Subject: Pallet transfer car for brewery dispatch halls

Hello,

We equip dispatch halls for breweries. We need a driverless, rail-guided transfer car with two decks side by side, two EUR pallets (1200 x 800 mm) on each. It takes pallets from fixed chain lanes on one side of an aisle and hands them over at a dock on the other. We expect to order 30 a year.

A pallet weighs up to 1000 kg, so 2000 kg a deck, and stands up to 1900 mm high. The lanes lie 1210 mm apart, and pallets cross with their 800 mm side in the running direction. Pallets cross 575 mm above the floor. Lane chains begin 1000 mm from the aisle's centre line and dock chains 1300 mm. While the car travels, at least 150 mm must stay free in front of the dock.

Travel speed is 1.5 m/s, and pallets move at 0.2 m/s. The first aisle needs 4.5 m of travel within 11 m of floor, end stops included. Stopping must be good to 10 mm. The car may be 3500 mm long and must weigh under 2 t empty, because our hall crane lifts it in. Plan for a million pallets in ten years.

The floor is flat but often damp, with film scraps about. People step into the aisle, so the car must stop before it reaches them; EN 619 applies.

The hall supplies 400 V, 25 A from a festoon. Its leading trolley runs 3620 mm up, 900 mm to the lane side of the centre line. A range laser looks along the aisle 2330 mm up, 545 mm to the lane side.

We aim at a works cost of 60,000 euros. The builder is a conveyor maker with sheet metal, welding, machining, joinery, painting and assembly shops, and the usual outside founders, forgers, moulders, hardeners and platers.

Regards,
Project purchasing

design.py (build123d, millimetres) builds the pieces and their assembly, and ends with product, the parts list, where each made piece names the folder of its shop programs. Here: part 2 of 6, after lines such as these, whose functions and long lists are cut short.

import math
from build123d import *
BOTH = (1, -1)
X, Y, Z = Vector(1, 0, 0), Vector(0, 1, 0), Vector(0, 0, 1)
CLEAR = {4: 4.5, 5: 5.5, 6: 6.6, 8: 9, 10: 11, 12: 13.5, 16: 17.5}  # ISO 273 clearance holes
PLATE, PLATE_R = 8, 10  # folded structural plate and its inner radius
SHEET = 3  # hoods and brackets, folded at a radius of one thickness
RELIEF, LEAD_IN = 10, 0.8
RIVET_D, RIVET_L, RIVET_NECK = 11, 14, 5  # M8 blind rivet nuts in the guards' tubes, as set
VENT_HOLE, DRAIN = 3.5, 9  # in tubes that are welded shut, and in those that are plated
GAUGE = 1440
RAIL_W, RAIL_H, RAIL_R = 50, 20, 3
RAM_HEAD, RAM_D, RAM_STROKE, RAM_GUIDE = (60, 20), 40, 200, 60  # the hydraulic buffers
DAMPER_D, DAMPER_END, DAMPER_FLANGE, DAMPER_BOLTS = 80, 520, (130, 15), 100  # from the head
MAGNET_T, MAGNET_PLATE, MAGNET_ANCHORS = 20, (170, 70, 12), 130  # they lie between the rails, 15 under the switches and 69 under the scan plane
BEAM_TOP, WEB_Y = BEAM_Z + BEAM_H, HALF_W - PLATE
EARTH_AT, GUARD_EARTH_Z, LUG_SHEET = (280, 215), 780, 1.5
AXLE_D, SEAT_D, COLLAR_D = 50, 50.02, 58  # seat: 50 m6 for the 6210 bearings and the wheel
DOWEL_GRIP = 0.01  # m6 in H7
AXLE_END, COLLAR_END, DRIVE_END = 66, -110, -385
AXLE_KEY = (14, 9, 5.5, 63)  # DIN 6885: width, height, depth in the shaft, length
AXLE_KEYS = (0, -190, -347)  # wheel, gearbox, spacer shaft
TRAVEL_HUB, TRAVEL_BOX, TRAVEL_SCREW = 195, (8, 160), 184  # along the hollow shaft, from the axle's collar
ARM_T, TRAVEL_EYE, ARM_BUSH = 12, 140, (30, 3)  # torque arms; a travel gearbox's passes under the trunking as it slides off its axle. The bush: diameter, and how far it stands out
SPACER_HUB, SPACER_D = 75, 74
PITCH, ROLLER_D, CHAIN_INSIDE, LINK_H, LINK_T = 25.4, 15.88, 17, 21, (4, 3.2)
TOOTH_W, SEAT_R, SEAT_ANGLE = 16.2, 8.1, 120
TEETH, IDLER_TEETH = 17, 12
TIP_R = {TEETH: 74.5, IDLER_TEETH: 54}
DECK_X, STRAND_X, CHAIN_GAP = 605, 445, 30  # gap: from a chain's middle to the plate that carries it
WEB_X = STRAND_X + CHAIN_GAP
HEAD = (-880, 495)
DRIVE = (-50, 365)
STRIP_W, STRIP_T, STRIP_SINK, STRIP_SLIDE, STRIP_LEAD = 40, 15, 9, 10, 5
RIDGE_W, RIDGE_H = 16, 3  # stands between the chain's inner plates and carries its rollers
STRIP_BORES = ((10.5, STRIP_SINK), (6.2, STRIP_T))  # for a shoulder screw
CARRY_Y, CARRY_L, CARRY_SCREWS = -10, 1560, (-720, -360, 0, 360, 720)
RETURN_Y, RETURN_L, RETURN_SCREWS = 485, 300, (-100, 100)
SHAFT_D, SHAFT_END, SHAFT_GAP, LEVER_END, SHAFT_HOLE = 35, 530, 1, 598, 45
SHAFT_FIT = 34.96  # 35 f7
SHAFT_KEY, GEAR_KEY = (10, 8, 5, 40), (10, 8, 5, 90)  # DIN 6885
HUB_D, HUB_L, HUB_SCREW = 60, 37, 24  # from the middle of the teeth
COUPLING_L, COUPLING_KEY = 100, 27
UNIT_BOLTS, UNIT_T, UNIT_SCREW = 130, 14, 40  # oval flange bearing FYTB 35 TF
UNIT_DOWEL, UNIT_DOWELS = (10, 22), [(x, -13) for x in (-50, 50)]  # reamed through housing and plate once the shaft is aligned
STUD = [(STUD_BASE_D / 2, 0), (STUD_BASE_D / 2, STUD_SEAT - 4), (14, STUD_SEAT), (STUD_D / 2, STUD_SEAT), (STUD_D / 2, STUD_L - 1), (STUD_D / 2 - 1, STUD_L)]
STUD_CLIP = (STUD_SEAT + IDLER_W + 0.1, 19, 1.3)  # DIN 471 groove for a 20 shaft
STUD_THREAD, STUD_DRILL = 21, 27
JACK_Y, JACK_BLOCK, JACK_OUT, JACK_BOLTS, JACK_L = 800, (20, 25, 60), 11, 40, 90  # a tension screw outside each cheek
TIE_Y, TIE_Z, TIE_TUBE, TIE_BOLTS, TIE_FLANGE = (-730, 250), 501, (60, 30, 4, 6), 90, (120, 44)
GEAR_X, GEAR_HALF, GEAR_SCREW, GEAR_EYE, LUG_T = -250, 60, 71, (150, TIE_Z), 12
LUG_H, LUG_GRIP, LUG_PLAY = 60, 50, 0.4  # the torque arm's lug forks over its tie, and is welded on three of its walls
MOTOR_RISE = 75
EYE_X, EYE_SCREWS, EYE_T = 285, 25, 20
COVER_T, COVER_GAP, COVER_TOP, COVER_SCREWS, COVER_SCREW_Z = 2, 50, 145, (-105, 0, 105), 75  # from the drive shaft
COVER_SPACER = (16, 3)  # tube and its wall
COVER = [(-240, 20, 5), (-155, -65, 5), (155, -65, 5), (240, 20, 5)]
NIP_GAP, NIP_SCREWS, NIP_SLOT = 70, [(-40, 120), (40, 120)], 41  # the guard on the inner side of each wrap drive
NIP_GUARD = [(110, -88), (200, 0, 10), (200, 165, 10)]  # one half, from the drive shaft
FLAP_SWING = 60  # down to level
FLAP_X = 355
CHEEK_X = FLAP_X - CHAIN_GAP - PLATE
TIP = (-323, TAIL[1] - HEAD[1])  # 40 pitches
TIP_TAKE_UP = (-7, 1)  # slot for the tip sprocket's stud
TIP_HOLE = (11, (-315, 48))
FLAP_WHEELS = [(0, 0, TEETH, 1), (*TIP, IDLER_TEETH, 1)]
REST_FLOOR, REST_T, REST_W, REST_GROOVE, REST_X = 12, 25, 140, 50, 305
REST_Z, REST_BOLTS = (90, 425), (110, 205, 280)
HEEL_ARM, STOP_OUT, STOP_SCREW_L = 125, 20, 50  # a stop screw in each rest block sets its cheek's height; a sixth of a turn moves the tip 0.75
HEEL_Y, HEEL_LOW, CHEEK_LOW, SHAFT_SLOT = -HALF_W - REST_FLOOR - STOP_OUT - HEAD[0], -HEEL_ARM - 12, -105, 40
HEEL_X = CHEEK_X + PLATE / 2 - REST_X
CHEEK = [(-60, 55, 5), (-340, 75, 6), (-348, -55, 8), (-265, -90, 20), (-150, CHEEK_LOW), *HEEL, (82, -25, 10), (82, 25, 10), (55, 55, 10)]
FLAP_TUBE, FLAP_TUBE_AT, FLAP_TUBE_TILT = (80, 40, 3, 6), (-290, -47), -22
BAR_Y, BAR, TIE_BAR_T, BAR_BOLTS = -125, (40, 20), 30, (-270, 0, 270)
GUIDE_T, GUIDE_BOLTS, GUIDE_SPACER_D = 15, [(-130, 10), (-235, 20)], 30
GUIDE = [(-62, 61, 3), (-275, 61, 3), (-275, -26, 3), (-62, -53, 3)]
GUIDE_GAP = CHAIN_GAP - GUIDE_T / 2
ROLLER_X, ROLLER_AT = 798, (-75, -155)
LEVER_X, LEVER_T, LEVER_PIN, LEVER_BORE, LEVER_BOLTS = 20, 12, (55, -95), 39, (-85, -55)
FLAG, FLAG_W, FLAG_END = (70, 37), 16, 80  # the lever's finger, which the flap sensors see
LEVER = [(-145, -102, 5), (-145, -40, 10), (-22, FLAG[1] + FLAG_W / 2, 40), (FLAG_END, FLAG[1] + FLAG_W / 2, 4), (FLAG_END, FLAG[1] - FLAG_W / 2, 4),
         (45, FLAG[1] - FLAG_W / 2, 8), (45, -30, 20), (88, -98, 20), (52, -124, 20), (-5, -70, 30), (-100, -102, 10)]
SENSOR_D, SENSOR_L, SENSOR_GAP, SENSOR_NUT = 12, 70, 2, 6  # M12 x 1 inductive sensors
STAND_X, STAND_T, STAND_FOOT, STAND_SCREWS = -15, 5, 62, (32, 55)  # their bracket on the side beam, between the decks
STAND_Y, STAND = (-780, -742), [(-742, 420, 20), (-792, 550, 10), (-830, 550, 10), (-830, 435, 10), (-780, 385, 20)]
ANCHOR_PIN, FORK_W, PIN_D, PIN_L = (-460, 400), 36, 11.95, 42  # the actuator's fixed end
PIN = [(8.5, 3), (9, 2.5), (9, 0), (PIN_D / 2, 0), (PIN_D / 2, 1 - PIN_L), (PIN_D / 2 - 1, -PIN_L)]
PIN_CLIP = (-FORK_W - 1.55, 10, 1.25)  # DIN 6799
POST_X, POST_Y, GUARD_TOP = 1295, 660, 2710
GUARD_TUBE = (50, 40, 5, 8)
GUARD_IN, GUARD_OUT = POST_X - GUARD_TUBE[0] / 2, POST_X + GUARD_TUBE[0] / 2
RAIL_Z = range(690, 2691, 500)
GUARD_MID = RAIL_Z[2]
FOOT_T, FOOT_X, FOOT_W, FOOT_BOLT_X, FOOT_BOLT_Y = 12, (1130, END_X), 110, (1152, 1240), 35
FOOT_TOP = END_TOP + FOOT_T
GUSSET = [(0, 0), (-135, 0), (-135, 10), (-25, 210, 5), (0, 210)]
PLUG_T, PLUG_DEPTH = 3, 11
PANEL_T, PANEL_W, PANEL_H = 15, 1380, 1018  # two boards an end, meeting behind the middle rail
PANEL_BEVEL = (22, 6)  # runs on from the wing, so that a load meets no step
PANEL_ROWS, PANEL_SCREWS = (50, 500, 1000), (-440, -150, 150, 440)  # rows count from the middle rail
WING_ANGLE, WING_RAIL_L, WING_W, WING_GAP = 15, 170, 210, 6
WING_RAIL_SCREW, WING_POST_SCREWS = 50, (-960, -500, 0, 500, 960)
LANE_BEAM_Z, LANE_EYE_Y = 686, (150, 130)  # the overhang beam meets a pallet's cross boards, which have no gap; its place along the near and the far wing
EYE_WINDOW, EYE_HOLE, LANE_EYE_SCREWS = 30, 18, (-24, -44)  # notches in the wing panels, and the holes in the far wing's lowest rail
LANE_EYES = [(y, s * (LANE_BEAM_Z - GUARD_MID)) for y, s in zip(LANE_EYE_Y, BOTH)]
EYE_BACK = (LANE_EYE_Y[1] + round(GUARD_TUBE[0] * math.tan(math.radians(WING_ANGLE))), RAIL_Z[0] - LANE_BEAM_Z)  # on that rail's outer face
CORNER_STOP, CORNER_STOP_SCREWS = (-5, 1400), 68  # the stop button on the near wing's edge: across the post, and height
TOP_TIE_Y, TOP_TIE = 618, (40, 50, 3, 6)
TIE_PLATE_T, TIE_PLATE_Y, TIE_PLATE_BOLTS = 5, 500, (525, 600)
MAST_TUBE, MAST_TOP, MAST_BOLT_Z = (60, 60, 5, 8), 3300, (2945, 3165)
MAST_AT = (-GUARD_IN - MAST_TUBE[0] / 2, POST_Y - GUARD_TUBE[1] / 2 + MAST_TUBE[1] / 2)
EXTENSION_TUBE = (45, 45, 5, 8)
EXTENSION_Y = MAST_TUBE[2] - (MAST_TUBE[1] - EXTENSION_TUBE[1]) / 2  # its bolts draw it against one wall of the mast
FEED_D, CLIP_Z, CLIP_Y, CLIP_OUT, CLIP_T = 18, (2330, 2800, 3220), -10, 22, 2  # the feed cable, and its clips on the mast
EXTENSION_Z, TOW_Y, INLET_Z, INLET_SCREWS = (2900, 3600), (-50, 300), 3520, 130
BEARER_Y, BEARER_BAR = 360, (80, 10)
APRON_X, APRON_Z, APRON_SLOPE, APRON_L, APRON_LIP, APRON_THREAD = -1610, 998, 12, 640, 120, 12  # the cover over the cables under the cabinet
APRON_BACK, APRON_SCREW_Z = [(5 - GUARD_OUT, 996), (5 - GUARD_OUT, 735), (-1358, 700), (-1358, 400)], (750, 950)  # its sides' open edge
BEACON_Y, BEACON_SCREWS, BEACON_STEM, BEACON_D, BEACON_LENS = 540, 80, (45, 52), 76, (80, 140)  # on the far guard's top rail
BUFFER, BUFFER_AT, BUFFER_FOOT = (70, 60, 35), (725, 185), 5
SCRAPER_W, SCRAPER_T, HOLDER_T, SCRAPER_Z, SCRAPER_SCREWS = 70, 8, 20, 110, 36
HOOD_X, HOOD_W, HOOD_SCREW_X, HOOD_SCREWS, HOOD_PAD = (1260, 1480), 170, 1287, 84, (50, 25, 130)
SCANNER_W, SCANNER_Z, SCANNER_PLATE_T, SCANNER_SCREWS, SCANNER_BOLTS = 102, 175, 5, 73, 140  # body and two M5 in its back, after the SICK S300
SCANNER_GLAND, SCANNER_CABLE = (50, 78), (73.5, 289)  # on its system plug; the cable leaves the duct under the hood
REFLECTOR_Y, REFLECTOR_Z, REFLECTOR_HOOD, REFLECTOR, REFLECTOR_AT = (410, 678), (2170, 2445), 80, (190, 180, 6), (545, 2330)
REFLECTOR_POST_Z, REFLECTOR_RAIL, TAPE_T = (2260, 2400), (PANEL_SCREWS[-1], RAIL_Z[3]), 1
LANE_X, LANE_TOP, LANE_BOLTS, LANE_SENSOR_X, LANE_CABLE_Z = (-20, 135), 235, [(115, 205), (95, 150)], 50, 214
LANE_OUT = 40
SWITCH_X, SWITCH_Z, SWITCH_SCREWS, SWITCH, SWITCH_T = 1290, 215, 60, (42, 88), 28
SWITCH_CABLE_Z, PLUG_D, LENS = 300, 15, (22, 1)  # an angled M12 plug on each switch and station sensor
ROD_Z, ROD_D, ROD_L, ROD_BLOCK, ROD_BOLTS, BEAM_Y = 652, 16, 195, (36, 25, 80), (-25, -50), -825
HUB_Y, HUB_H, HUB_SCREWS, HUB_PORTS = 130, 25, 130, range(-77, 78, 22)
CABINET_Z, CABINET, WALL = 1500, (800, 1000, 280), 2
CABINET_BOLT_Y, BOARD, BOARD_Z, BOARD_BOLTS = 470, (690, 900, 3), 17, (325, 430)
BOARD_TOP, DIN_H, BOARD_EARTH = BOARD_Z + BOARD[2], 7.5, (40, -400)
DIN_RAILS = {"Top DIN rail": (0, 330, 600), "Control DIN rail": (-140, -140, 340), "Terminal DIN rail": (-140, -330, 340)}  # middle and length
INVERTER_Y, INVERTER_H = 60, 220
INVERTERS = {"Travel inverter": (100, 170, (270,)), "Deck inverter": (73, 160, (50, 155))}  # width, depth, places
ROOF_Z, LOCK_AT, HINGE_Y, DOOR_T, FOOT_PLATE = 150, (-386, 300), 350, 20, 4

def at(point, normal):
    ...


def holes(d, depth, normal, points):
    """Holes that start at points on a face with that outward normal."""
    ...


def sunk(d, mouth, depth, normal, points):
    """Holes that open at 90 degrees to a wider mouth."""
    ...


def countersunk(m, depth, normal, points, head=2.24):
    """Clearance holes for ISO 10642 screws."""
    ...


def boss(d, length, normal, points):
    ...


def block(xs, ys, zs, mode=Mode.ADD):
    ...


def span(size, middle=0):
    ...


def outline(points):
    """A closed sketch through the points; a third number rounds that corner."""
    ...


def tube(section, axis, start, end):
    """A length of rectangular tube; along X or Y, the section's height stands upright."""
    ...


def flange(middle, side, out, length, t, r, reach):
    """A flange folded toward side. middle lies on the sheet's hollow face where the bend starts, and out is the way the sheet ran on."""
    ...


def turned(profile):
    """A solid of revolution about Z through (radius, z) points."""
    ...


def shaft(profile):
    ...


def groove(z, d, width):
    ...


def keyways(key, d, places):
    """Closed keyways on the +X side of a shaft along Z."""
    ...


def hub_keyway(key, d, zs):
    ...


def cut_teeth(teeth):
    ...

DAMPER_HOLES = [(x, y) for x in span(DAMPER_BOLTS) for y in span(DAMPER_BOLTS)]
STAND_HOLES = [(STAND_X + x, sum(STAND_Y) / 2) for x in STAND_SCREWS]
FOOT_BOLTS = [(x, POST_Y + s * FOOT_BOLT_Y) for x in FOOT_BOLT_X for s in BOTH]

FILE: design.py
def wear_strip(length, screws):
    """T-profile chain guide for ISO 606 16B-1. One screw fixes it; slots at the others let it grow with the heat."""
    with BuildPart() as strip:
        block(span(length), span(STRIP_W), (0, STRIP_T))
        chamfer(strip.faces().sort_by(Axis.Z)[-1].edges().filter_by(Axis.Y), STRIP_LEAD)
        for s in BOTH:
            block(span(length), (s * RIDGE_W / 2, s * STRIP_W / 2), (STRIP_T - RIDGE_H, STRIP_T), Mode.SUBTRACT)
        fixed = screws[len(screws) // 2]
        for width, depth in STRIP_BORES:
            holes(width, depth, Z, [(fixed, 0, STRIP_T)])
            with BuildSketch(Plane.XY.offset(STRIP_T)):
                with Locations(*[(x, 0) for x in screws if x != fixed]):
                    SlotCenterToCenter(STRIP_SLIDE, width)
            extrude(amount=-depth, mode=Mode.SUBTRACT)
    return strip.part


def make_carry_strip():
    return wear_strip(CARRY_L, CARRY_SCREWS)


def make_return_strip():
    return wear_strip(RETURN_L, RETURN_SCREWS)


def make_deck_tie():
    with BuildPart() as tie:
        tube(TIE_TUBE, "X", PLATE - WEB_X, WEB_X - PLATE)
        holes(4, TIE_TUBE[2], Y, [(x, TIE_TUBE[0] / 2, 0) for x in span(EYE_SCREWS, EYE_X)])
        holes(DRAIN, TIE_TUBE[2], -Z, [(s * (WEB_X - 35), 0, -TIE_TUBE[1] / 2) for s in BOTH])
    return tie.part


def make_tie_flange():
    with BuildPart() as plate:
        with BuildSketch():
            RectangleRounded(*TIE_FLANGE, 5)
        extrude(amount=PLATE)
        holes(8, PLATE, Z, [(x, 0, PLATE) for x in span(TIE_BOLTS)])
    return plate.part


def make_deck_lug():
    """Takes a deck gearbox's torque arm; its origin is the bolt."""
    root = TIE_Y[1] - TIE_TUBE[0] / 2 - GEAR_EYE[0]
    tip, low, high = root + LUG_GRIP, -TIE_TUBE[1] / 2 - LUG_PLAY, TIE_TUBE[1] / 2
    half = [(tip, high + 8, 4), (root, LUG_H / 2, 30), (-20, 20, 12)]
    with BuildPart() as lug:
        extrude(Plane.YZ * outline([(tip, low), (root, low, 4), (root, high, 4), (tip, high), *half, *((y, -z, r) for y, z, r in reversed(half))]), LUG_T, dir=-X)
        holes(12, LUG_T, X, [(0, 0, 0)])
    return lug.part


SPROCKET_KEY = (HUB_L - TOOTH_W / 2) / 2  # the middle of a hub, from its teeth
HEAD_KEYS = (COUPLING_KEY, FLAP_X + SPROCKET_KEY, STRAND_X - SPROCKET_KEY)
DRIVE_KEYS = span(2 * (STRAND_X - SPROCKET_KEY))


def bar_profile(start, end, lead_in=1):
    r = SHAFT_FIT / 2
    return [(r - lead_in, start), (r, start + lead_in), (r, end - lead_in), (r - lead_in, end)]


DRIVE_SHAFT = bar_profile(-SHAFT_END, SHAFT_END, 0.4)


def half_shaft(end, keys):
    """Ground bar from the coupling in a deck's middle outward; each half runs in two bearings and has its own deck chain."""
    shaft(bar_profile(SHAFT_GAP, end))
    keyways(SHAFT_KEY, SHAFT_D, keys)


def make_outer_head_shaft():
    with BuildPart() as half:
        half_shaft(SHAFT_END, HEAD_KEYS)
    return half.part


def make_inner_head_shaft():
    with BuildPart() as half:
        half_shaft(LEVER_END, HEAD_KEYS)
    return half.part


def make_drive_shaft():
    with BuildPart() as bar:
        shaft(DRIVE_SHAFT)
        keyways(SHAFT_KEY, SHAFT_D, DRIVE_KEYS)
        keyways(GEAR_KEY, SHAFT_D, [GEAR_X])
    return bar.part


def bored(z0, z1):
    """The chamfered bore of a hub on a deck shaft, from z1 to z0."""
    r = SHAFT_D / 2
    return [(r + 1, z1), (r, z1 - 1), (r, z0 + 1), (r + 1, z0)]


COUPLING_SKIN = [(HUB_D / 2 - 2, -COUPLING_L / 2), (HUB_D / 2, 2 - COUPLING_L / 2), (HUB_D / 2, COUPLING_L / 2 - 2), (HUB_D / 2 - 2, COUPLING_L / 2)]
TOOTH_SIDE = [(TIP_R[TEETH] - 10, TOOTH_W / 2), (TIP_R[TEETH], TOOTH_W / 2 - 2)]  # the teeth taper to enter the chain
SPROCKET_SKIN = [*((r, -z) for r, z in TOOTH_SIDE), *TOOTH_SIDE[::-1], (HUB_D / 2, TOOTH_W / 2), (HUB_D / 2, HUB_L - 1), (HUB_D / 2 - 1, HUB_L)]


def make_coupling():
    with BuildPart() as sleeve:
        turned(COUPLING_SKIN + bored(*span(COUPLING_L)))
        hub_keyway(SHAFT_KEY, SHAFT_D, span(COUPLING_L))
        holes(8, HUB_D / 2, Y, [(0, HUB_D / 2, s * COUPLING_KEY) for s in BOTH])
    return sleeve.part


def make_sprocket():
    with BuildPart() as sprocket:
        turned(SPROCKET_SKIN + bored(-TOOTH_W / 2, HUB_L))
        cut_teeth(TEETH)
        hub_keyway(SHAFT_KEY, SHAFT_D, (-TOOTH_W / 2, HUB_L))
        holes(8, HUB_D / 2, Y, [(0, HUB_D / 2, HUB_SCREW)])
    return sprocket.part


def make_idler_stud():
    with BuildPart() as stud:
        shaft(STUD)
        groove(*STUD_CLIP)
        holes(12, STUD_THREAD, -Z, [(0, 0, 0)])
        holes(10.2, STUD_DRILL, -Z, [(0, 0, 0)])
    return stud.part


def make_take_up_block():
    high, long, wide = JACK_BLOCK
    with BuildPart() as jack:
        block(span(long), span(wide), (0, high))
        holes(10, long, -X, [(-long / 2, 0, JACK_OUT)])
        holes(CLEAR[8], high, Z, [(0, y, high) for y in span(JACK_BOLTS)])
    return jack.part


def make_drive_cover():
    """Its origin lies on the drive shaft, at the cover's inner face."""
    top = COVER_TOP - 2 * COVER_T
    with BuildPart() as cover:
        extrude(Plane.YZ * outline([(COVER[0][0], top), *COVER, (COVER[-1][0], top)]), COVER_T, dir=X)
        flange((0, 0, top), -X, Z, 2 * COVER[-1][0], COVER_T, COVER_T, COVER_GAP - 1)
        holes(CLEAR[8], COVER_T, X, [(COVER_T, y, COVER_SCREW_Z) for y in COVER_SCREWS])
    return cover.part


def make_nip_guard():
    """Goes on from below, over the drive shaft; its origin lies on the shaft, at the face toward the chain."""
    half, low = NIP_GUARD[0]
    with BuildPart() as guard:
        with BuildSketch(Plane.YZ):
            add(outline(NIP_GUARD + [(-p[0], *p[1:]) for p in reversed(NIP_GUARD)]))
            with Locations((0, NIP_GUARD[-1][1] / 2)):
                SlotCenterToCenter(NIP_GUARD[-1][1], NIP_SLOT, rotation=90, mode=Mode.SUBTRACT)
        extrude(amount=COVER_T, dir=X)
        flange((0, 0, low), -X, -Z, 2 * half, COVER_T, COVER_T, NIP_GAP + PLATE)
        holes(CLEAR[8], COVER_T, X, [(COVER_T, y, z) for y, z in NIP_SCREWS])
    return guard.part


def spacer_tube(length):
    with BuildPart() as spacer:
        with BuildSketch():
            Circle(COVER_SPACER[0] / 2)
            Circle(COVER_SPACER[0] / 2 - COVER_SPACER[1], mode=Mode.SUBTRACT)
        extrude(amount=length)
    return spacer.part


def make_cover_spacer():
    return spacer_tube(COVER_GAP)


def make_nip_guard_spacer():
    return spacer_tube(NIP_GAP)


# Flaps

def make_flap_cheek():
    with BuildPart() as cheek:
        with BuildSketch(Plane.YZ):
            add(outline(CHEEK))
            with Locations((0, SHAFT_SLOT)):  # lets the cheek onto the finished shaft
                SlotCenterToCenter(2 * SHAFT_SLOT, SHAFT_SLOT, rotation=90, mode=Mode.SUBTRACT)
            with Locations((TIP[0] + sum(TIP_TAKE_UP) / 2, TIP[1])):
                SlotCenterToCenter(TIP_TAKE_UP[1] - TIP_TAKE_UP[0], CLEAR[12], mode=Mode.SUBTRACT)
        extrude(amount=PLATE / 2, both=True)
        holes(CLEAR[12], PLATE, X, [(PLATE / 2, y, 0) for y in span(UNIT_BOLTS)] + [(PLATE / 2, y, z) for y, z in GUIDE_BOLTS])
        holes(UNIT_DOWEL[0], PLATE, X, [(PLATE / 2, y, z) for y, z in UNIT_DOWELS])
        holes(TIP_HOLE[0], PLATE, X, [(PLATE / 2, *TIP_HOLE[1])])
    return cheek.part


def make_flap_tube():
    with BuildPart() as cross:
        tube(FLAP_TUBE, "X", -CHEEK_X, CHEEK_X)
        holes(DRAIN, FLAP_TUBE[2], -Z, [(s * (CHEEK_X - 25), 0, -FLAP_TUBE[1] / 2) for s in BOTH])
    return cross.part


def make_flap_bar():
    with BuildPart() as bar:
        block((-CHEEK_X, CHEEK_X), span(BAR[0]), span(BAR[1]))
        holes(10, BAR[1], Z, [(x, 0, BAR[1] / 2) for x in BAR_BOLTS])
    return bar.part


def make_tie_bar():
    with BuildPart() as bar:
        block(span(2 * (DECK_X + CHEEK_X + PLATE)), span(BAR[0]), span(TIE_BAR_T))
        holes(CLEAR[10], TIE_BAR_T, Z, [(d * DECK_X + x, 0, TIE_BAR_T / 2) for d in BOTH for x in BAR_BOLTS])
    return bar.part


def make_roller_lug():
    top, (y, z) = CHEEK_LOW - TIE_BAR_T, ROLLER_AT
    with BuildPart() as lug:
        extrude(Plane.YZ * outline([(BAR_Y - 15, top), (y + 22, top, 12), (y + 22, z - 22, 15), (y - 18, z - 22, 15), (BAR_Y - 15, top - 10)]), PLATE / 2, both=True)
        holes(CLEAR[12], PLATE, X, [(PLATE / 2, y, z)])
    return lug.part


def make_lever_lug():
    (y0, y1), top = span(BAR[0], BAR_Y), LEVER_BOLTS[1] + 18
    with BuildPart() as lug:
        extrude(Plane.YZ * outline([(y0, CHEEK_LOW), (y1, CHEEK_LOW), (y1, top, 10), (y0, top, 10)]), LUG_T, dir=X)
        holes(10, LUG_T, -X, [(0, BAR_Y, z) for z in LEVER_BOLTS])
    return lug.part


def make_flap_lever():
    with BuildPart() as lever:
        extrude(Plane.YZ * outline(LEVER), LEVER_T / 2, both=True)
        for d, (y, z) in ((LEVER_BORE, (0, 0)), (12, LEVER_PIN)):
            sunk(d, d + 2 * LEAD_IN, LEVER_T, X, [(LEVER_T / 2, y, z)])
        holes(CLEAR[10], LEVER_T, X, [(LEVER_T / 2, BAR_Y, z) for z in LEVER_BOLTS])
    return lever.part


SENSOR_AT = [Vector(0, *HEAD) + Vector(0, *FLAG).rotate(Axis.X, -a) for a in (0, FLAP_SWING)]  # flaps down, flaps up


def make_flap_sensor_bracket():
    """Its face toward the lever lies at x = STAND_T."""
    (y0, y1), low = STAND_Y, BEAM_TOP + 2 * STAND_T
    with BuildPart() as bracket:
        extrude(Plane.YZ * outline([(y0, low), (y1, low), *STAND]), STAND_T, dir=X)
        flange((STAND_T, (y0 + y1) / 2, low), X, -Z, y1 - y0, STAND_T, STAND_T, STAND_FOOT)
        holes(SENSOR_D + 0.5, STAND_T, -X, SENSOR_AT)
        holes(CLEAR[6], STAND_T, -Z, [(x - STAND_X, y, BEAM_TOP) for x, y in STAND_HOLES])
    return bracket.part


def make_chain_guide():
    with BuildPart() as guide:
        with BuildSketch(Plane.YZ):
            add(outline(GUIDE))
            for y, z, teeth, _ in FLAP_WHEELS:
                with Locations((y, z)):
                    Circle(TIP_R[teeth] + 3, mode=Mode.SUBTRACT)
        extrude(amount=GUIDE_T / 2, both=True)
        holes(12, GUIDE_T, X, [(GUIDE_T / 2, y, z) for y, z in GUIDE_BOLTS])
    return guide.part


def make_guide_spacer():
    with BuildPart() as spacer:
        boss(GUIDE_SPACER_D, GUIDE_GAP, Z, [(0, 0, 0)])
        holes(CLEAR[12], GUIDE_GAP, -Z, [(0, 0, 0)])
    return spacer.part


def make_actuator_pin():
    with BuildPart() as pin:
        shaft(PIN)
        groove(*PIN_CLIP)
    return pin.part


def make_rest_block():
    """A lowered cheek's heel bears on the stop screw in its groove; it has a thread for a right and for a left cheek. y runs up from the floor."""
    with BuildPart() as rest:
        block(span(REST_W), REST_Z, (0, REST_T))
        block(span(REST_GROOVE), REST_Z, (REST_FLOOR, REST_T), Mode.SUBTRACT)
        holes(CLEAR[8], REST_FLOOR, Z, [(0, y, REST_FLOOR) for y in REST_BOLTS])
        holes(12, REST_FLOOR, Z, [(s * HEEL_X, HEAD[1] - HEEL_ARM, REST_FLOOR) for s in BOTH])
    return rest.part


# Guards

POST_SCREW_Z = [GUARD_MID + s * z for s in BOTH for z in PANEL_ROWS]
PANEL_HOLES = [(s * POST_Y, z) for z in PANEL_ROWS for s in BOTH] + [(y, z) for z in PANEL_ROWS[1:] for y in PANEL_SCREWS]
WING_POST_Y = WING_W - GUARD_TUBE[1] / 2
WING_HOLES = [(WING_RAIL_SCREW, z - GUARD_MID) for z in RAIL_Z] + [(WING_POST_Y, z) for z in WING_POST_SCREWS]
HALF_TUBE, TUBE_WALL = GUARD_TUBE[0] / 2, GUARD_TUBE[2]


def guard_post():
    tube(GUARD_TUBE, "Z", FOOT_TOP, GUARD_TOP - PLUG_T)
    holes(5, TUBE_WALL, -X, [(-HALF_TUBE, 0, z) for z in POST_SCREW_Z])


def make_guard_post():
    with BuildPart() as post:
        guard_post()
        for s in BOTH:
            holes(RIVET_D, TUBE_WALL, s * Y, [(0, s * GUARD_TUBE[1] / 2, ROD_Z + z) for z in ROD_BOLTS])
    return post.part


def make_reflector_post():
    with BuildPart() as post:
        guard_post()
        holes(5, TUBE_WALL, X, [(HALF_TUBE, 0, z) for z in REFLECTOR_POST_Z])
    return post.part


def make_mast():
    """The far guard's post on the lane side, carried on up."""
    half, wall = MAST_TUBE[0] / 2, MAST_TUBE[2]
    with BuildPart() as mast:
        tube(MAST_TUBE, "Z", FOOT_TOP, MAST_TOP)
        holes(5, wall, X, [(half, POST_Y - MAST_AT[1], z) for z in POST_SCREW_Z])
        holes(5, wall, -X, [(-half, CLIP_Y, z) for z in CLIP_Z])
        holes(CLEAR[8], wall, -Y, [(0, -half, z) for z in MAST_BOLT_Z])
    return mast.part


def make_mast_collar():
    """Closes the mast's top round the extension."""
    with BuildPart() as collar:
        with BuildSketch():
            RectangleRounded(*MAST_TUBE[:2], MAST_TUBE[3])
            with Locations((0, EXTENSION_Y)):
                RectangleRounded(EXTENSION_TUBE[0] + 1, EXTENSION_TUBE[1] + 1, EXTENSION_TUBE[3], mode=Mode.SUBTRACT)
        extrude(amount=SHEET)
    return collar.part


def make_mast_extension():
    half = EXTENSION_TUBE[0] / 2
    with BuildPart() as extension:
        tube(EXTENSION_TUBE, "Z", *EXTENSION_Z)
        holes(RIVET_D, EXTENSION_TUBE[2], -Y, [(0, -half, z) for z in MAST_BOLT_Z])
        holes(5, EXTENSION_TUBE[2], Y, [(0, half, z) for z in span(INLET_SCREWS, INLET_Z)])
    return extension.part


def make_tow_arm():
    """Reaches into the fork of the festoon's leading trolley."""
    with BuildPart() as arm:
        tube(EXTENSION_TUBE, "Y", *TOW_Y)
    return arm.part


def guard_rail():
    tube(GUARD_TUBE, "Y", *span(2 * POST_Y - GUARD_TUBE[1]))


def panel_rail():
    guard_rail()
    holes(5, TUBE_WALL, -X, [(-HALF_TUBE, y, 0) for y in PANEL_SCREWS])


def make_middle_rail():
    with BuildPart() as rail:
        guard_rail()
        holes(VENT_HOLE, TUBE_WALL, -Z, [(0, 0, -GUARD_TUBE[1] / 2)])
    return rail.part


def make_guard_rail():
    with BuildPart() as rail:
        panel_rail()
    return rail.part


def top_rail():
    panel_rail()
    holes(RIVET_D, TUBE_WALL, X, [(HALF_TUBE, s * y, 0) for s in BOTH for y in TIE_PLATE_BOLTS])


def make_top_rail():
    with BuildPart() as rail:
        top_rail()
    return rail.part

def make_beacon_rail():
    with BuildPart() as rail:
        top_rail()
        holes(5, TUBE_WALL, Z, [(0, -y, GUARD_TUBE[1] / 2) for y in span(BEACON_SCREWS, BEACON_Y)])
    return rail.part


def make_reflector_rail():
    with BuildPart() as rail:
        panel_rail()
        holes(5, TUBE_WALL, X, [(HALF_TUBE, REFLECTOR_RAIL[0], 0)])
    return rail.part


def wing_rail():
    tube(GUARD_TUBE, "Y", -HALF_TUBE, WING_RAIL_L)
    split(bisect_by=Plane((0, 0, 0), z_dir=Y.rotate(Axis.Z, WING_ANGLE)))
    holes(5, TUBE_WALL, -X, [(-HALF_TUBE, WING_RAIL_SCREW, 0)])


def make_wing_rail():
    with BuildPart() as rail:
        wing_rail()
    return rail.part


def make_eye_rail():
    """The far wing's lowest rail: the overhang eye sits on its back and looks through it."""
    y, z = EYE_BACK
    with BuildPart() as rail:
        wing_rail()
        for s, along in ((1, y), (-1, LANE_EYE_Y[1])):
            holes(EYE_HOLE, HALF_TUBE / 2, s * X, [(s * HALF_TUBE, along, z)])
        holes(4, TUBE_WALL, X, [(HALF_TUBE, y + screw, z) for screw in LANE_EYE_SCREWS])
    return rail.part


def wing_post():
    tube(GUARD_TUBE, "Z", *span(2 * (GUARD_TOP - PLUG_T - GUARD_MID)))
    holes(5, TUBE_WALL, -X, [(-HALF_TUBE, 0, z) for z in WING_POST_SCREWS])


def make_wing_post():
    with BuildPart() as post:
        wing_post()
    return post.part


def make_button_post():
    """The near wing's post, with a stop button on its edge."""
    x, z = CORNER_STOP
    with BuildPart() as post:
        wing_post()
        holes(5, TUBE_WALL, Y, [(x, GUARD_TUBE[1] / 2, screw) for screw in span(CORNER_STOP_SCREWS, z - GUARD_MID)])
    return post.part


def make_guard_foot():
    with BuildPart() as foot:
        block([x - POST_X for x in FOOT_X], span(FOOT_W), (0, FOOT_T))
        fillet(foot.edges().filter_by(Axis.Z), 8)
        holes(CLEAR[10], FOOT_T, Z, [(x - POST_X, y - POST_Y, FOOT_T) for x, y in FOOT_BOLTS])
    return foot.part


def make_gusset():
    with BuildPart() as gusset:
        extrude(Plane.XZ * outline(GUSSET), PLATE / 2, both=True)
    return gusset.part


def make_guard_panel():
    """Film-faced plywood. y counts from the middle rail, and the screws go in from +Z. Its holes are the jig for the welded guard's."""
    half = [(PANEL_W / 2, 0), (PANEL_W / 2, PANEL_T - PANEL_BEVEL[1]), (PANEL_W / 2 - PANEL_BEVEL[0], PANEL_T)]
    with BuildPart() as panel:
        extrude(Plane.XZ.offset(-1) * outline(half + [(-x, z) for x, z in reversed(half)]), PANEL_H, dir=Y)
        countersunk(5, PANEL_T, Z, [(x, y, PANEL_T) for x, y in PANEL_HOLES])
    return panel.part


def wing_panel(eye):
    """The overhang beam looks through a notch in its lower edge, so that nothing stands on the face that leads a load in."""
    y, x = eye
    with BuildPart() as panel:
        block(span(2 * PANEL_H + 2), (WING_GAP, WING_W), (0, PANEL_T))
        countersunk(5, PANEL_T, Z, [(z, w, PANEL_T) for w, z in WING_HOLES])
        with BuildSketch():
            with Locations((x + math.copysign(EYE_WINDOW / 2, x), y)):
                SlotCenterToCenter(EYE_WINDOW, EYE_WINDOW)
        extrude(amount=PANEL_T, mode=Mode.SUBTRACT)
    return panel.part


def make_wing_panel():
    return wing_panel(LANE_EYES[0])


def make_far_wing_panel():
    return wing_panel(LANE_EYES[1])


def make_overhead_tie():
    with BuildPart() as tie:
        tube(TOP_TIE, "X", -GUARD_OUT, GUARD_OUT)
        holes(VENT_HOLE, TOP_TIE[2], -Z, [(0, 0, -TOP_TIE[1] / 2)])
    return tie.part


def make_tie_plate():
    """Its origin lies on the top rail's middle, under the tie."""
    low, high = -GUARD_TUBE[1] / 2, GUARD_TUBE[1] / 2 + TOP_TIE[1]
    with BuildPart() as plate:
        block(span(TIE_PLATE_T), (TIE_PLATE_Y - TOP_TIE_Y, TOP_TIE[0] / 2), (low, high))
        fillet(plate.edges().filter_by(Axis.X), 4)
        holes(CLEAR[8], TIE_PLATE_T, X, [(TIE_PLATE_T / 2, y - TOP_TIE_Y, 0) for y in TIE_PLATE_BOLTS])
    return plate.part


def make_cabinet_bearer():
    wide, thick = BEARER_BAR
    with BuildPart() as bearer:
        block((0, thick), span(wide), (RAIL_Z[0] - GUARD_TUBE[1] / 2, RAIL_Z[3] + GUARD_TUBE[1] / 2))
        holes(8, thick, X, [(thick, 0, CABINET_Z + s * CABINET_BOLT_Y) for s in BOTH])
        holes(6, thick, X, [(thick, 0, GUARD_EARTH_Z)])  # earth stud
        for s in BOTH:
            holes(5, APRON_THREAD, s * Y, [(thick / 2, s * wide / 2, z) for z in APRON_SCREW_Z])
            holes(4.2, APRON_THREAD + 4, s * Y, [(thick / 2, s * wide / 2, z) for z in APRON_SCREW_Z])
    return bearer.part


APRON = Plane((APRON_X, 0, APRON_Z), x_dir=Y, z_dir=X.rotate(Axis.Y, -APRON_SLOPE))
APRON_HOLES = [(-GUARD_OUT - BEARER_BAR[1] / 2, s * CABINET[0] / 2, z) for s in BOTH for z in APRON_SCREW_Z]


def make_cable_cover():
    """A pan that slopes back from the cabinet's floor to the chassis. Its origin is the middle of its upper edge, on the outside."""
    flat = CABINET[0] - 2 * COVER_T
    back = [tuple(APRON.to_local_coords(Vector(x, 0, z)))[1:] for x, z in APRON_BACK]
    with BuildPart() as cover:
        block(span(flat), (-APRON_L, 0), (0, COVER_T))
        for s in BOTH:
            flange((s * flat / 2, -APRON_L / 2, COVER_T), Z, s * X, APRON_L, COVER_T, COVER_T, CABINET[2] + DOOR_T)
        extrude(Plane.YZ * outline([(0, 0), (0, 3 * COVER_T), *back, (-APRON_L, back[-1][1]), (-APRON_L, 0)]), CABINET[0], both=True, mode=Mode.INTERSECT)
        flange((0, -APRON_L, COVER_T), Z, -Y, flat - 2 * RELIEF, COVER_T, COVER_T, APRON_LIP)
        for point in APRON_HOLES:
            side = math.copysign(1, point[1])
            holes(CLEAR[5], COVER_T, -side * X, [APRON.to_local_coords(Vector(point))])
    return cover.part


# Fittings

def make_rail_scraper():
    with BuildPart() as scraper:
        block(span(SCRAPER_W), (RAIL_H + 2 - SCRAPER_Z, 25), (0, SCRAPER_T))
        with BuildSketch():  # slots set it 2 over the rail
            with GridLocations(SCRAPER_SCREWS, 0, 2, 1):
                SlotCenterToCenter(10, CLEAR[8], rotation=90)
        extrude(amount=SCRAPER_T, mode=Mode.SUBTRACT)
    return scraper.part


def make_scraper_holder():
    with BuildPart() as holder:
        block(span(SCRAPER_W), (-55, 40), (0, HOLDER_T))
        fillet(holder.edges().filter_by(Axis.Z), 5)
        countersunk(8, HOLDER_T, Z, [(x, 0, HOLDER_T) for x in span(SCRAPER_SCREWS)])
    return holder.part


def make_scanner_hood():
    """Its origin lies between its screws, on its underside."""
    xs, flat = [x - HOOD_SCREW_X for x in HOOD_X], HOOD_W - 4 * SHEET
    with BuildPart() as hood:
        block(xs, span(flat), (0, SHEET))
        for s in BOTH:
            flange((sum(xs) / 2, s * flat / 2, 0), -Z, s * Y, xs[1] - xs[0], SHEET, SHEET, HOOD_PAD[1] - 1)
        holes(CLEAR[8], SHEET, Z, [(0, y, SHEET) for y in span(HOOD_SCREWS)])
    return hood.part


def make_hood_pad():
    wide, high, long = HOOD_PAD
    with BuildPart() as pad:
        block(span(wide), span(long), (0, high))
        holes(CLEAR[8], high, Z, [(0, y, high) for y in span(HOOD_SCREWS)])
    return pad.part


def make_scanner_plate():
    with BuildPart() as plate:
        block(span(HOOD_W), (-40, 75), (0, SCANNER_PLATE_T))
        fillet(plate.edges().filter_by(Axis.Z), 8)
        holes(CLEAR[8], SCANNER_PLATE_T, Z, [(x, 0, SCANNER_PLATE_T) for x in span(SCANNER_BOLTS)])
        countersunk(5, SCANNER_PLATE_T, -Z, [(x, 0, 0) for x in span(SCANNER_SCREWS)])
    return plate.part


REFLECTOR_HOLES = [REFLECTOR_RAIL] + [(POST_Y, z) for z in REFLECTOR_POST_Z]


def make_reflector_bracket():
    (y0, y1), top = REFLECTOR_Y, REFLECTOR_Z[1] - 2 * SHEET
    with BuildPart() as bracket:
        extrude(Plane.YZ * outline([(y0, top), (y0, REFLECTOR_Z[0], 5), (y1, REFLECTOR_Z[0], 5), (y1, top)]), SHEET, dir=X)
        flange((SHEET, (y0 + y1) / 2, top), X, Z, y1 - y0, SHEET, SHEET, REFLECTOR_HOOD)
        holes(CLEAR[5], SHEET, X, [(SHEET, y, z) for y, z in [*REFLECTOR_HOLES, (y0 + 20, REFLECTOR_POST_Z[1])]])
    return bracket.part


def make_lane_sensor_bracket():
    (x0, x1), top = LANE_X, LANE_TOP - 2 * SHEET
    with BuildPart() as bracket:
        extrude(Plane.XZ * outline([(x0, top), (x0, 195, 5), (55, 180, 10), (55, 125, 5), (x1, 125, 5), (x1, top)]), SHEET, dir=-Y)
        flange(((x0 + x1) / 2, -SHEET, top), -Y, Z, x1 - x0, SHEET, SHEET, 67)
        holes(CLEAR[8], SHEET, Y, [(x, 0, z) for x, z in LANE_BOLTS])
        holes(14, SHEET, Y, [(LANE_SENSOR_X, 0, LANE_CABLE_Z)])
        holes(CLEAR[4], SHEET, Z, [(x, -LANE_OUT, LANE_TOP) for x in span(EYE_SCREWS, LANE_SENSOR_X)])
    return bracket.part


def make_rod_holder():
    wide, thick, long = ROD_BLOCK
    with BuildPart() as holder:
        block(span(wide), (wide / 2 - long, wide / 2), (0, thick))
        holes(ROD_D + 0.1, thick, Z, [(0, 0, thick)])
        holes(CLEAR[8], thick, Z, [(0, y, thick) for y in ROD_BOLTS])
        holes(6, wide / 2, Y, [(0, wide / 2, thick / 2)])
    return holder.part


ROD = [(ROD_D / 2 - 1, 0), (ROD_D / 2, 1), (ROD_D / 2, ROD_L - 1), (ROD_D / 2 - 1, ROD_L)]


def make_sensor_rod():
    with BuildPart() as rod:
        shaft(ROD)
    return rod.part


BOARD_HOLES = [(sx * BOARD_BOLTS[0], sy * BOARD_BOLTS[1]) for sx in BOTH for sy in BOTH]
DIN_HOLES = [(x + s * (length / 2 - 12), y) for x, y, length in DIN_RAILS.values() for s in BOTH]
INVERTER_HOLES = [(x, INVERTER_Y + s * (INVERTER_H / 2 + 12)) for _, _, xs in INVERTERS.values() for x in xs for s in BOTH]


def make_mounting_plate():
    with BuildPart() as plate:
        with BuildSketch():
            RectangleRounded(*BOARD[:2], 8)
        extrude(amount=BOARD[2])
        holes(CLEAR[8], BOARD[2], Z, [(x, y, BOARD[2]) for x, y in BOARD_HOLES])
        holes(5, BOARD[2], Z, [(x, y, BOARD[2]) for x, y in DIN_HOLES + INVERTER_HOLES])
        holes(6, BOARD[2], Z, [(*BOARD_EARTH, BOARD[2])])
    return plate.part


# Standard parts. A screw's origin is the middle of the face that bears on the work, or of the outer end of a countersunk or set screw

HEXAGON = {6: (10, 4, 5.2), 8: (13, 5.3, 6.8), 10: (16, 6.4, 8.4), 12: (18, 7.5, 10.8)}  # across flats, head, nut
SOCKET = {4: 3, 5: 4, 6: 5, 8: 6, 10: 8}
CAP_D, BUTTON_D = {4: 7, 5: 8.5, 6: 10, 8: 13, 10: 16}, {5: 9.5, 8: 14, 10: 17.5}
COARSE = {4: 0.7, 5: 0.8, 6: 1, 8: 1.25, 10: 1.5, 12: 1.75}


def hexagon(flats, z, height, mode=Mode.ADD):
    with BuildSketch() as section:
        RegularPolygon(flats / 2, 6, major_radius=False)
    extrude(Plane.XY.offset(z) * section.sketch, height, dir=Z, mode=mode)


def make_screw(name):
    """ISO4017, ISO4762, ISO7380, ISO10642 or ISO4026, by its name."""
    kind, size = name.split()
    m, length = map(int, size.lstrip("M").split("x"))
    r = m / 2
    shank = [(r - 0.6, -length), (r, 0.6 - length)]
    with BuildPart() as screw:
        if kind == "ISO4017":
            shaft([*shank, (r, 0)])
            hexagon(HEXAGON[m][0], 0, HEXAGON[m][1])
        elif kind == "ISO4762":
            shaft([*shank, (r, 0), (CAP_D[m] / 2, 0), (CAP_D[m] / 2, m)])
            hexagon(SOCKET[m], m / 2, m, Mode.SUBTRACT)
        elif kind == "ISO7380":
            rim = BUTTON_D[m] / 2
            shaft([*shank, (r, 0), (rim, 0), (rim, 0.1 * m), (0.8 * rim, 0.35 * m), (0.45 * rim, 0.55 * m)])
            hexagon(min(SOCKET[m] - 1, 6), 0.2 * m, m, Mode.SUBTRACT)
        elif kind == "ISO10642":
            shaft([*shank, (r, -0.62 * m), (1.12 * m, 0)])
            hexagon(SOCKET[m] - 1, -0.44 * m, m, Mode.SUBTRACT)
        else:
            shaft([*shank, (r, 0)])
            hexagon(r, -r, m, Mode.SUBTRACT)
    return screw.part


def make_strip_screw():
    with BuildPart() as screw:
        shaft([(1.9, -15), (2.5, -14.4), (2.5, STRIP_SINK - STRIP_T), (3, STRIP_SINK - STRIP_T), (3, 0), (5, 0), (5, 4.5)])
        hexagon(3, 2, 2.5, Mode.SUBTRACT)
    return screw.part


def make_dowel(d, length):
    r = (d + DOWEL_GRIP) / 2
    with BuildPart() as pin:
        shaft([(r - 0.4, 0), (r, 1.6), (r, length - 1.6), (r - 0.4, length)])
    return pin.part


def make_nut(m, height=None):
    height = height or HEXAGON[m][2]
    with BuildPart() as nut:
        hexagon(HEXAGON[m][0], 0, height)
        holes(m, height, -Z, [(0, 0, 0)])
    return nut.part


def make_lock_nut():
    """ISO 7040 M12, with its nylon insert."""
    with BuildPart() as nut:
        hexagon(HEXAGON[12][0], 0, HEXAGON[12][2])
        turned([(0, HEXAGON[12][2]), (8.45, HEXAGON[12][2]), (7.2, 14.4), (0, 14.4)])
        holes(12, 14.4, -Z, [(0, 0, 0)])
    return nut.part


def make_rivet_nut():
    with BuildPart() as nut:
        turned([(4.5, 0), (RIVET_D / 2, 0), (RIVET_D / 2, 0.5 - RIVET_L), (RIVET_D / 2 - 0.5, -RIVET_L), (4, -RIVET_L), (4, -RIVET_NECK), (4.5, -RIVET_NECK)])
    return nut.part


def make_ring(bore, outside, width, start=0):
    """A washer, a bush or a round nut."""
    with BuildPart() as ring:
        boss(outside, width, Z, [(0, 0, start)])
        holes(bore, width, -Z, [(0, 0, start)])
    return ring.part


def make_race(bore, outside, width, start=0):
    """One ring of a bearing, with its corners broken."""
    with BuildPart() as ring:
        add(make_ring(bore, outside, width, start))
        chamfer(ring.edges().filter_by(GeomType.CIRCLE), 0.8)
    return ring.part


def make_circlip(bore, outside, thickness, gap):
    with BuildPart() as clip:
        boss(outside, thickness, Z, [(0, 0, 0)])
        holes(bore, thickness, -Z, [(0, 0, 0)])
        block((-outside, 0), span(gap), (0, thickness), Mode.SUBTRACT)
    return clip.part


def make_key(key):
    with BuildPart() as bar:
        with BuildSketch(Plane.YZ):
            SlotOverall(key[3], key[0], rotation=90)
        extrude(amount=key[1])
    return bar.part


def make_chain(pins):
    """Inner and outer links in turn, in the YZ plane."""
    with BuildPart() as chain:
        inside = CHAIN_INSIDE / 2
        for odd, thick in enumerate(LINK_T):
            with BuildSketch(Plane.YZ.offset(inside), Plane.YZ.offset(-inside - thick)):
                for (y0, z0), (y1, z1) in zip(pins[odd::2], (pins + pins)[odd + 1::2]):
                    with Locations(((y0 + y1) / 2, (z0 + z1) / 2)):
                        SlotCenterToCenter(math.hypot(y1 - y0, z1 - z0), LINK_H - odd, rotation=math.degrees(math.atan2(z1 - z0, y1 - y0)))
            extrude(amount=thick)
            inside += thick
        boss(ROLLER_D, CHAIN_INSIDE, X, [(-CHAIN_INSIDE / 2, y, z) for y, z in pins])
    return chain.part


def make_idler_sprocket():
    with BuildPart() as idler:
        Cylinder(TIP_R[IDLER_TEETH], TOOTH_W)
        Cylinder(15, TOOTH_W, mode=Mode.SUBTRACT)
        cut_teeth(IDLER_TEETH)
    return idler.part


def make_flange_bearing():
    with BuildPart() as unit:
        with BuildSketch():
            Circle(48)
            Polygon((-71, -11), (-24, -41), (24, -41), (71, -11), (71, 11), (24, 41), (-24, 41), (-71, 11), align=None)
            SlotCenterToCenter(UNIT_BOLTS, 26)
        extrude(amount=UNIT_T)
        turned([(0, UNIT_T), (45, UNIT_T), (42, 34.5), (0, 34.5)])
        holes(47, 34.5, -Z, [(0, 0, 0)])
        holes(14, UNIT_T, -Z, [(x, 0, 0) for x in span(UNIT_BOLTS)])
        holes(UNIT_DOWEL[0], UNIT_T, -Z, [(x, y, 0) for x, y in UNIT_DOWELS])
    return unit.part


def make_bearing_insert():
    with BuildPart() as insert:
        boss(47, 42.9, Z, [(0, 0, 3.5)])
        holes(SHAFT_D, 47, -Z, [(0, 0, 0)])
        holes(8, 10, X, [(24, 0, UNIT_SCREW)])
    return insert.part


# Drives

def motor(start, axis, d, stator, hood):
    """A finned induction motor with its brake under the fan hood."""
    with BuildSketch() as section:
        Circle(d / 2 - 10)
        with PolarLocations(d / 2 - 8, 24):
            Rectangle(15, 4)
    boss(d - 8, 20, axis, [start])
    extrude(Plane(start + axis * 20, x_dir=Z, z_dir=axis) * section.sketch, stator, dir=axis)
    boss(d - 4, hood - 12, axis, [start + axis * (20 + stator)])
    with Locations(at(start + axis * (8 + stator + hood), axis)):
        Cone(d / 2 - 2, d / 2 - 14, 12, align=(Align.CENTER, Align.CENTER, Align.MIN))


TRAVEL_MOTOR = Vector(110, sum(TRAVEL_BOX) / 2, 20)
TRAVEL_TERMINALS = ((230, 370), (170, 254), (-40, 80))
DECK_TERMINALS = ((76, 135), (-305, -205), (30, 120))


def make_travel_gearmotor():
    """Its origin lies on the axle, at the collar."""
    (near, far), (bush, out) = TRAVEL_BOX, ARM_BUSH
    with BuildPart() as unit:
        extrude(Plane.XZ.offset(-near) * outline([(-100, -82, 30), (110, -82), (110, 122), (-100, 122, 45)]), far - near, dir=Y)
        extrude(Plane.XZ.offset(-far) * outline([(-65, -60, 35), (65, -60, 35), (65, 50), (28, TRAVEL_EYE + 25, 20), (-28, TRAVEL_EYE + 25, 20), (-65, 50)]), ARM_T, dir=Y)
        motor(TRAVEL_MOTOR, X, 210, 270, 140)
        boss(80, 50, X, [TRAVEL_MOTOR + X * 430])  # encoder
        block(*TRAVEL_TERMINALS)
        holes(SPACER_D, far + ARM_T, -Y, [(0, 0, 0)])
        boss(bush, ARM_T + 2 * out, Y, [(0, far - out, TRAVEL_EYE)])
        holes(CLEAR[12], ARM_T + 2 * out, -Y, [(0, far - out, TRAVEL_EYE)])
    return unit.part


def make_hollow_shaft(outside, bore, key, zs, screw):
    with BuildPart() as hub:
        boss(outside, zs[1] - zs[0], Z, [(0, 0, zs[0])])
        holes(bore, zs[1] - zs[0], -Z, [(0, 0, zs[0])])
        hub_keyway(key, bore, zs)
        holes(8, outside / 2, Y, [(0, outside / 2, screw)])
    return hub.part


SPACER_END = GAUGE / 2 + DRIVE_END + SPACER_HUB
SPACER_SCREW = GAUGE / 2 + AXLE_KEYS[2]


def make_spacer_shaft():
    """A tube between two disc packs, which forgive what the wheel boxes are out of line. It drops out between its hubs, which then come off the axles."""
    hub = SPACER_END - SPACER_HUB
    half = [(SPACER_D / 2, SPACER_END), (SPACER_D / 2, hub), (62, hub), (62, hub - 14), (52, hub - 14), (52, hub - 22), (62, hub - 22), (62, hub - 36), (30, hub - 36)]
    with BuildPart() as spacer:
        shaft(half + [(r, -z) for r, z in reversed(half)])
        for s in BOTH:
            holes(AXLE_D, SPACER_HUB + 2, s * Z, [(0, 0, s * SPACER_END)])
            hub_keyway(AXLE_KEY, AXLE_D, (s * hub, s * SPACER_END))
            holes(8, SPACER_D / 2, Y, [(0, SPACER_D / 2, s * SPACER_SCREW)])
    return spacer.part


def make_deck_gearmotor():
    """Its origin lies on the drive shaft."""
    y, z = GEAR_EYE[0] - DRIVE[0], GEAR_EYE[1] - DRIVE[1]
    with BuildPart() as unit:
        extrude(Plane.YZ * outline([(-95, -65, 20), (75, -65, 35), (75, 135, 35), (-95, 150)]), GEAR_HALF, both=True)
        extrude(Plane.YZ.offset(-GEAR_HALF) * outline([(-55, -50, 25), (55, -50, 25), (y + 26, z - 14, 18), (y + 8, z + 26, 18), (-55, 55, 25)]), ARM_T, dir=-X)
        motor(Vector(0, -95, MOTOR_RISE), -Y, 176, 250, 140)
        block(*DECK_TERMINALS)
        holes(HUB_D, 2 * GEAR_HALF + ARM_T, X, [(GEAR_HALF, 0, 0)])
        holes(CLEAR[12], ARM_T, X, [(-GEAR_HALF, y, z)])
    return unit.part


def fork(xs):
    """A clevis with its pin at the origin."""
    block(xs, span(FORK_W), span(FORK_W))
    block((max(xs[0], -45), min(xs[1], 28)), span(LEVER_T + 0.5), span(FORK_W), Mode.SUBTRACT)
    for s in BOTH:
        sunk(12, 12 + 2 * LEAD_IN, FORK_W / 2, s * Y, [(0, s * FORK_W / 2, 0)])


def make_actuator():
    with BuildPart() as unit:
        fork((-16, 30))
        extrude(Plane.YZ.offset(30) * outline([(-38, -38, 25), (38, -38, 25), (38, 108, 30), (-38, 108, 30)]), 80, dir=X)
        boss(50, 190, X, [(110, 0, 0)])
        boss(70, 140, X, [(110, 0, 70)])
        holes(30.2, 200, X, [(300, 0, 0)])
    return unit.part


def make_actuator_rod():
    with BuildPart() as rod:
        fork((-55, 16))
        boss(30, 195, -X, [(-55, 0, 0)])
    return rod.part


# Sensors and fittings

def make_buffer():
    wide, high, long = BUFFER
    with BuildPart() as buffer:
        with BuildSketch():
            RectangleRounded(wide, high, 12)
        extrude(amount=long)
        fillet(buffer.faces().sort_by(Axis.Z)[-1].edges(), 6)
        holes(CLEAR[10], long, Z, [(0, 0, long)])
        holes(20, long - BUFFER_FOOT, Z, [(0, 0, long)])
    return buffer.part


def make_stop_buffer():
    """Its origin lies on its flange's back; the ram stands out along +Z."""
    side, thick = DAMPER_FLANGE
    mouth = DAMPER_END - RAM_HEAD[1] - RAM_STROKE
    with BuildPart() as body:
        with BuildSketch():
            RectangleRounded(side, side, 10)
        extrude(amount=thick)
        boss(DAMPER_D, mouth, Z, [(0, 0, 0)])
        holes(RAM_D + 0.1, RAM_STROKE + RAM_GUIDE + 2, Z, [(0, 0, mouth)])
        holes(CLEAR[12], thick, Z, [(x, y, thick) for x, y in DAMPER_HOLES])
    return body.part


def make_stop_buffer_ram():
    d, thick = RAM_HEAD
    neck = DAMPER_END - thick
    with BuildPart() as ram:
        shaft([(RAM_D / 2, neck - RAM_STROKE - RAM_GUIDE), (RAM_D / 2, neck), (d / 2, neck), (d / 2, DAMPER_END - 3), (d / 2 - 3, DAMPER_END)])
    return ram.part


def scanner_body(z0, z1, inset=0):
    r = SCANNER_W / 2 - inset
    extrude(Plane.XY.offset(z0) * outline([(0, -r), (54 + r, -r, r - 1), (54 + r, r, r - 1), (0, r)]), z1 - z0, dir=Z)


def make_scanner():
    """Hung head down; its origin lies between the screws in its back."""
    with BuildPart() as scanner:
        scanner_body(-40, 35)
        holes(5, 10, -X, [(0, y, 0) for y in span(SCANNER_SCREWS)])
    return scanner.part


def make_scanner_window():
    with BuildPart() as window:
        with Locations((56, 0, 0)):
            add(Solid.revolve((Plane.XZ * outline([(0, -40), (44, -40), (38, -74), (47, -76), (47, -90, 5), (0, -90)])).face(), 360, Axis.Z))
    return window.part


def make_scanner_plug():
    with BuildPart() as plug:
        scanner_body(35, 62, 2)
        boss(16, SCANNER_GLAND[1] - 62, Z, [(SCANNER_GLAND[0], 0, 62)])
    return plug.part


def make_box(xs, ys, height, screws, m):
    """A sensor or switch housing that stands on z = 0, with its fixing holes."""
    with BuildPart() as box:
        block(xs, ys, (0, height))
        fillet(box.edges().filter_by(Axis.Z), 3)
        holes(m, height, Z, [(x, y, height) for x, y in screws])
    return box.part


def make_switch():
    """With its angled plug, which looks back past the face that it sits on."""
    with BuildPart() as switch:
        add(make_box(*map(span, SWITCH), SWITCH_T, [(0, y) for y in span(SWITCH_SCREWS)], CLEAR[5]))
        boss(PLUG_D, SWITCH_CABLE_Z - SWITCH_Z + (PLUG_D - SWITCH[1]) / 2, Y, [(0, SWITCH[1] / 2, SWITCH_T / 2)])
    return switch.part


def make_station_sensor():
    """Looks out from a side beam for the reflector of a lane or of the dock."""
    with BuildPart() as sensor:
        add(make_switch())
        boss(*LENS, Z, [(0, 0, SWITCH_T)])
    return sensor.part


def make_switch_magnet():
    with BuildPart() as magnet:
        block(*map(span, SWITCH[::-1]), (0, MAGNET_T))
        fillet(magnet.edges().filter_by(Axis.Z), 3)
        countersunk(5, MAGNET_T, Z, [(x, 0, MAGNET_T) for x in span(SWITCH_SCREWS)])
    return magnet.part


LANE_SOCKET = (12, 35)  # its M12 socket stands through the side beam


def make_lane_sensor():
    back = 2 * SHEET - LANE_OUT
    with BuildPart() as sensor:
        add(make_box(span(60), (back, 25), 30, [(x, 0) for x in span(EYE_SCREWS)], 4))
        boss(*LANE_SOCKET, -Y, [(0, back, LANE_TOP - SHEET - LANE_CABLE_Z)])
    return sensor.part


def make_flap_sensor():
    """Its sensing face lies at z = 0, its socket at the other end."""
    with BuildPart() as sensor:
        shaft([(SENSOR_D / 2 - 0.6, 0), (SENSOR_D / 2, 0.6), (SENSOR_D / 2, SENSOR_L - 15), (5, SENSOR_L - 15), (5, SENSOR_L)])
    return sensor.part


def make_sensor_hub():
    with BuildPart() as hub:
        block(span(60), span(2 * HUB_PORTS[-1] + 26), (0, HUB_H - 8))
        boss(16, HUB_H, Z, [(-20, y, 0) for y in HUB_PORTS] + [(15, HUB_PORTS[-1], 0)])
        holes(CLEAR[5], HUB_H, -Z, [(0, y, 0) for y in span(HUB_SCREWS)])
    return hub.part


def on_rod():
    """The clamp that a sensor has for a rod along Z."""
    block(span(26), span(32), span(30))
    holes(ROD_D + 0.1, 30, Z, [(0, 0, 15)])
    holes(6, 16, -Y, [(0, -16, 0)])


def make_rod_eye():
    with BuildPart() as eye:
        on_rod()
        block(span(24), (16, 85), span(50))
        block(span(40), (85, 88), span(56))
    return eye.part


def make_rod_reflector():
    with BuildPart() as reflector:
        on_rod()
        block(span(8), (16, 80), span(70))
    return reflector.part


def make_wing_eye():
    """An eye in a swivel mount; it looks along the car through its foot. Its X runs along the rail."""
    half, rise = 14, 14 * math.tan(math.radians(WING_ANGLE))
    with BuildPart() as eye:
        block((LANE_EYE_SCREWS[-1] - 8, half), span(24), (0, FOOT_PLATE))
        extrude(Plane.XZ * outline([(-half, FOOT_PLATE), (half, FOOT_PLATE), (half, 32 - rise), (-half, 32 + rise)]), 12, both=True)
        holes(CLEAR[4], FOOT_PLATE, -Z, [(x, 0, 0) for x in LANE_EYE_SCREWS])
        holes(EYE_HOLE, FOOT_PLATE, -Z, [(0, 0, 0)])
    return eye.part


def make_wing_reflector():
    with BuildPart() as reflector:
        boss(20, 4, Z, [(0, 0, 0)])
    return reflector.part
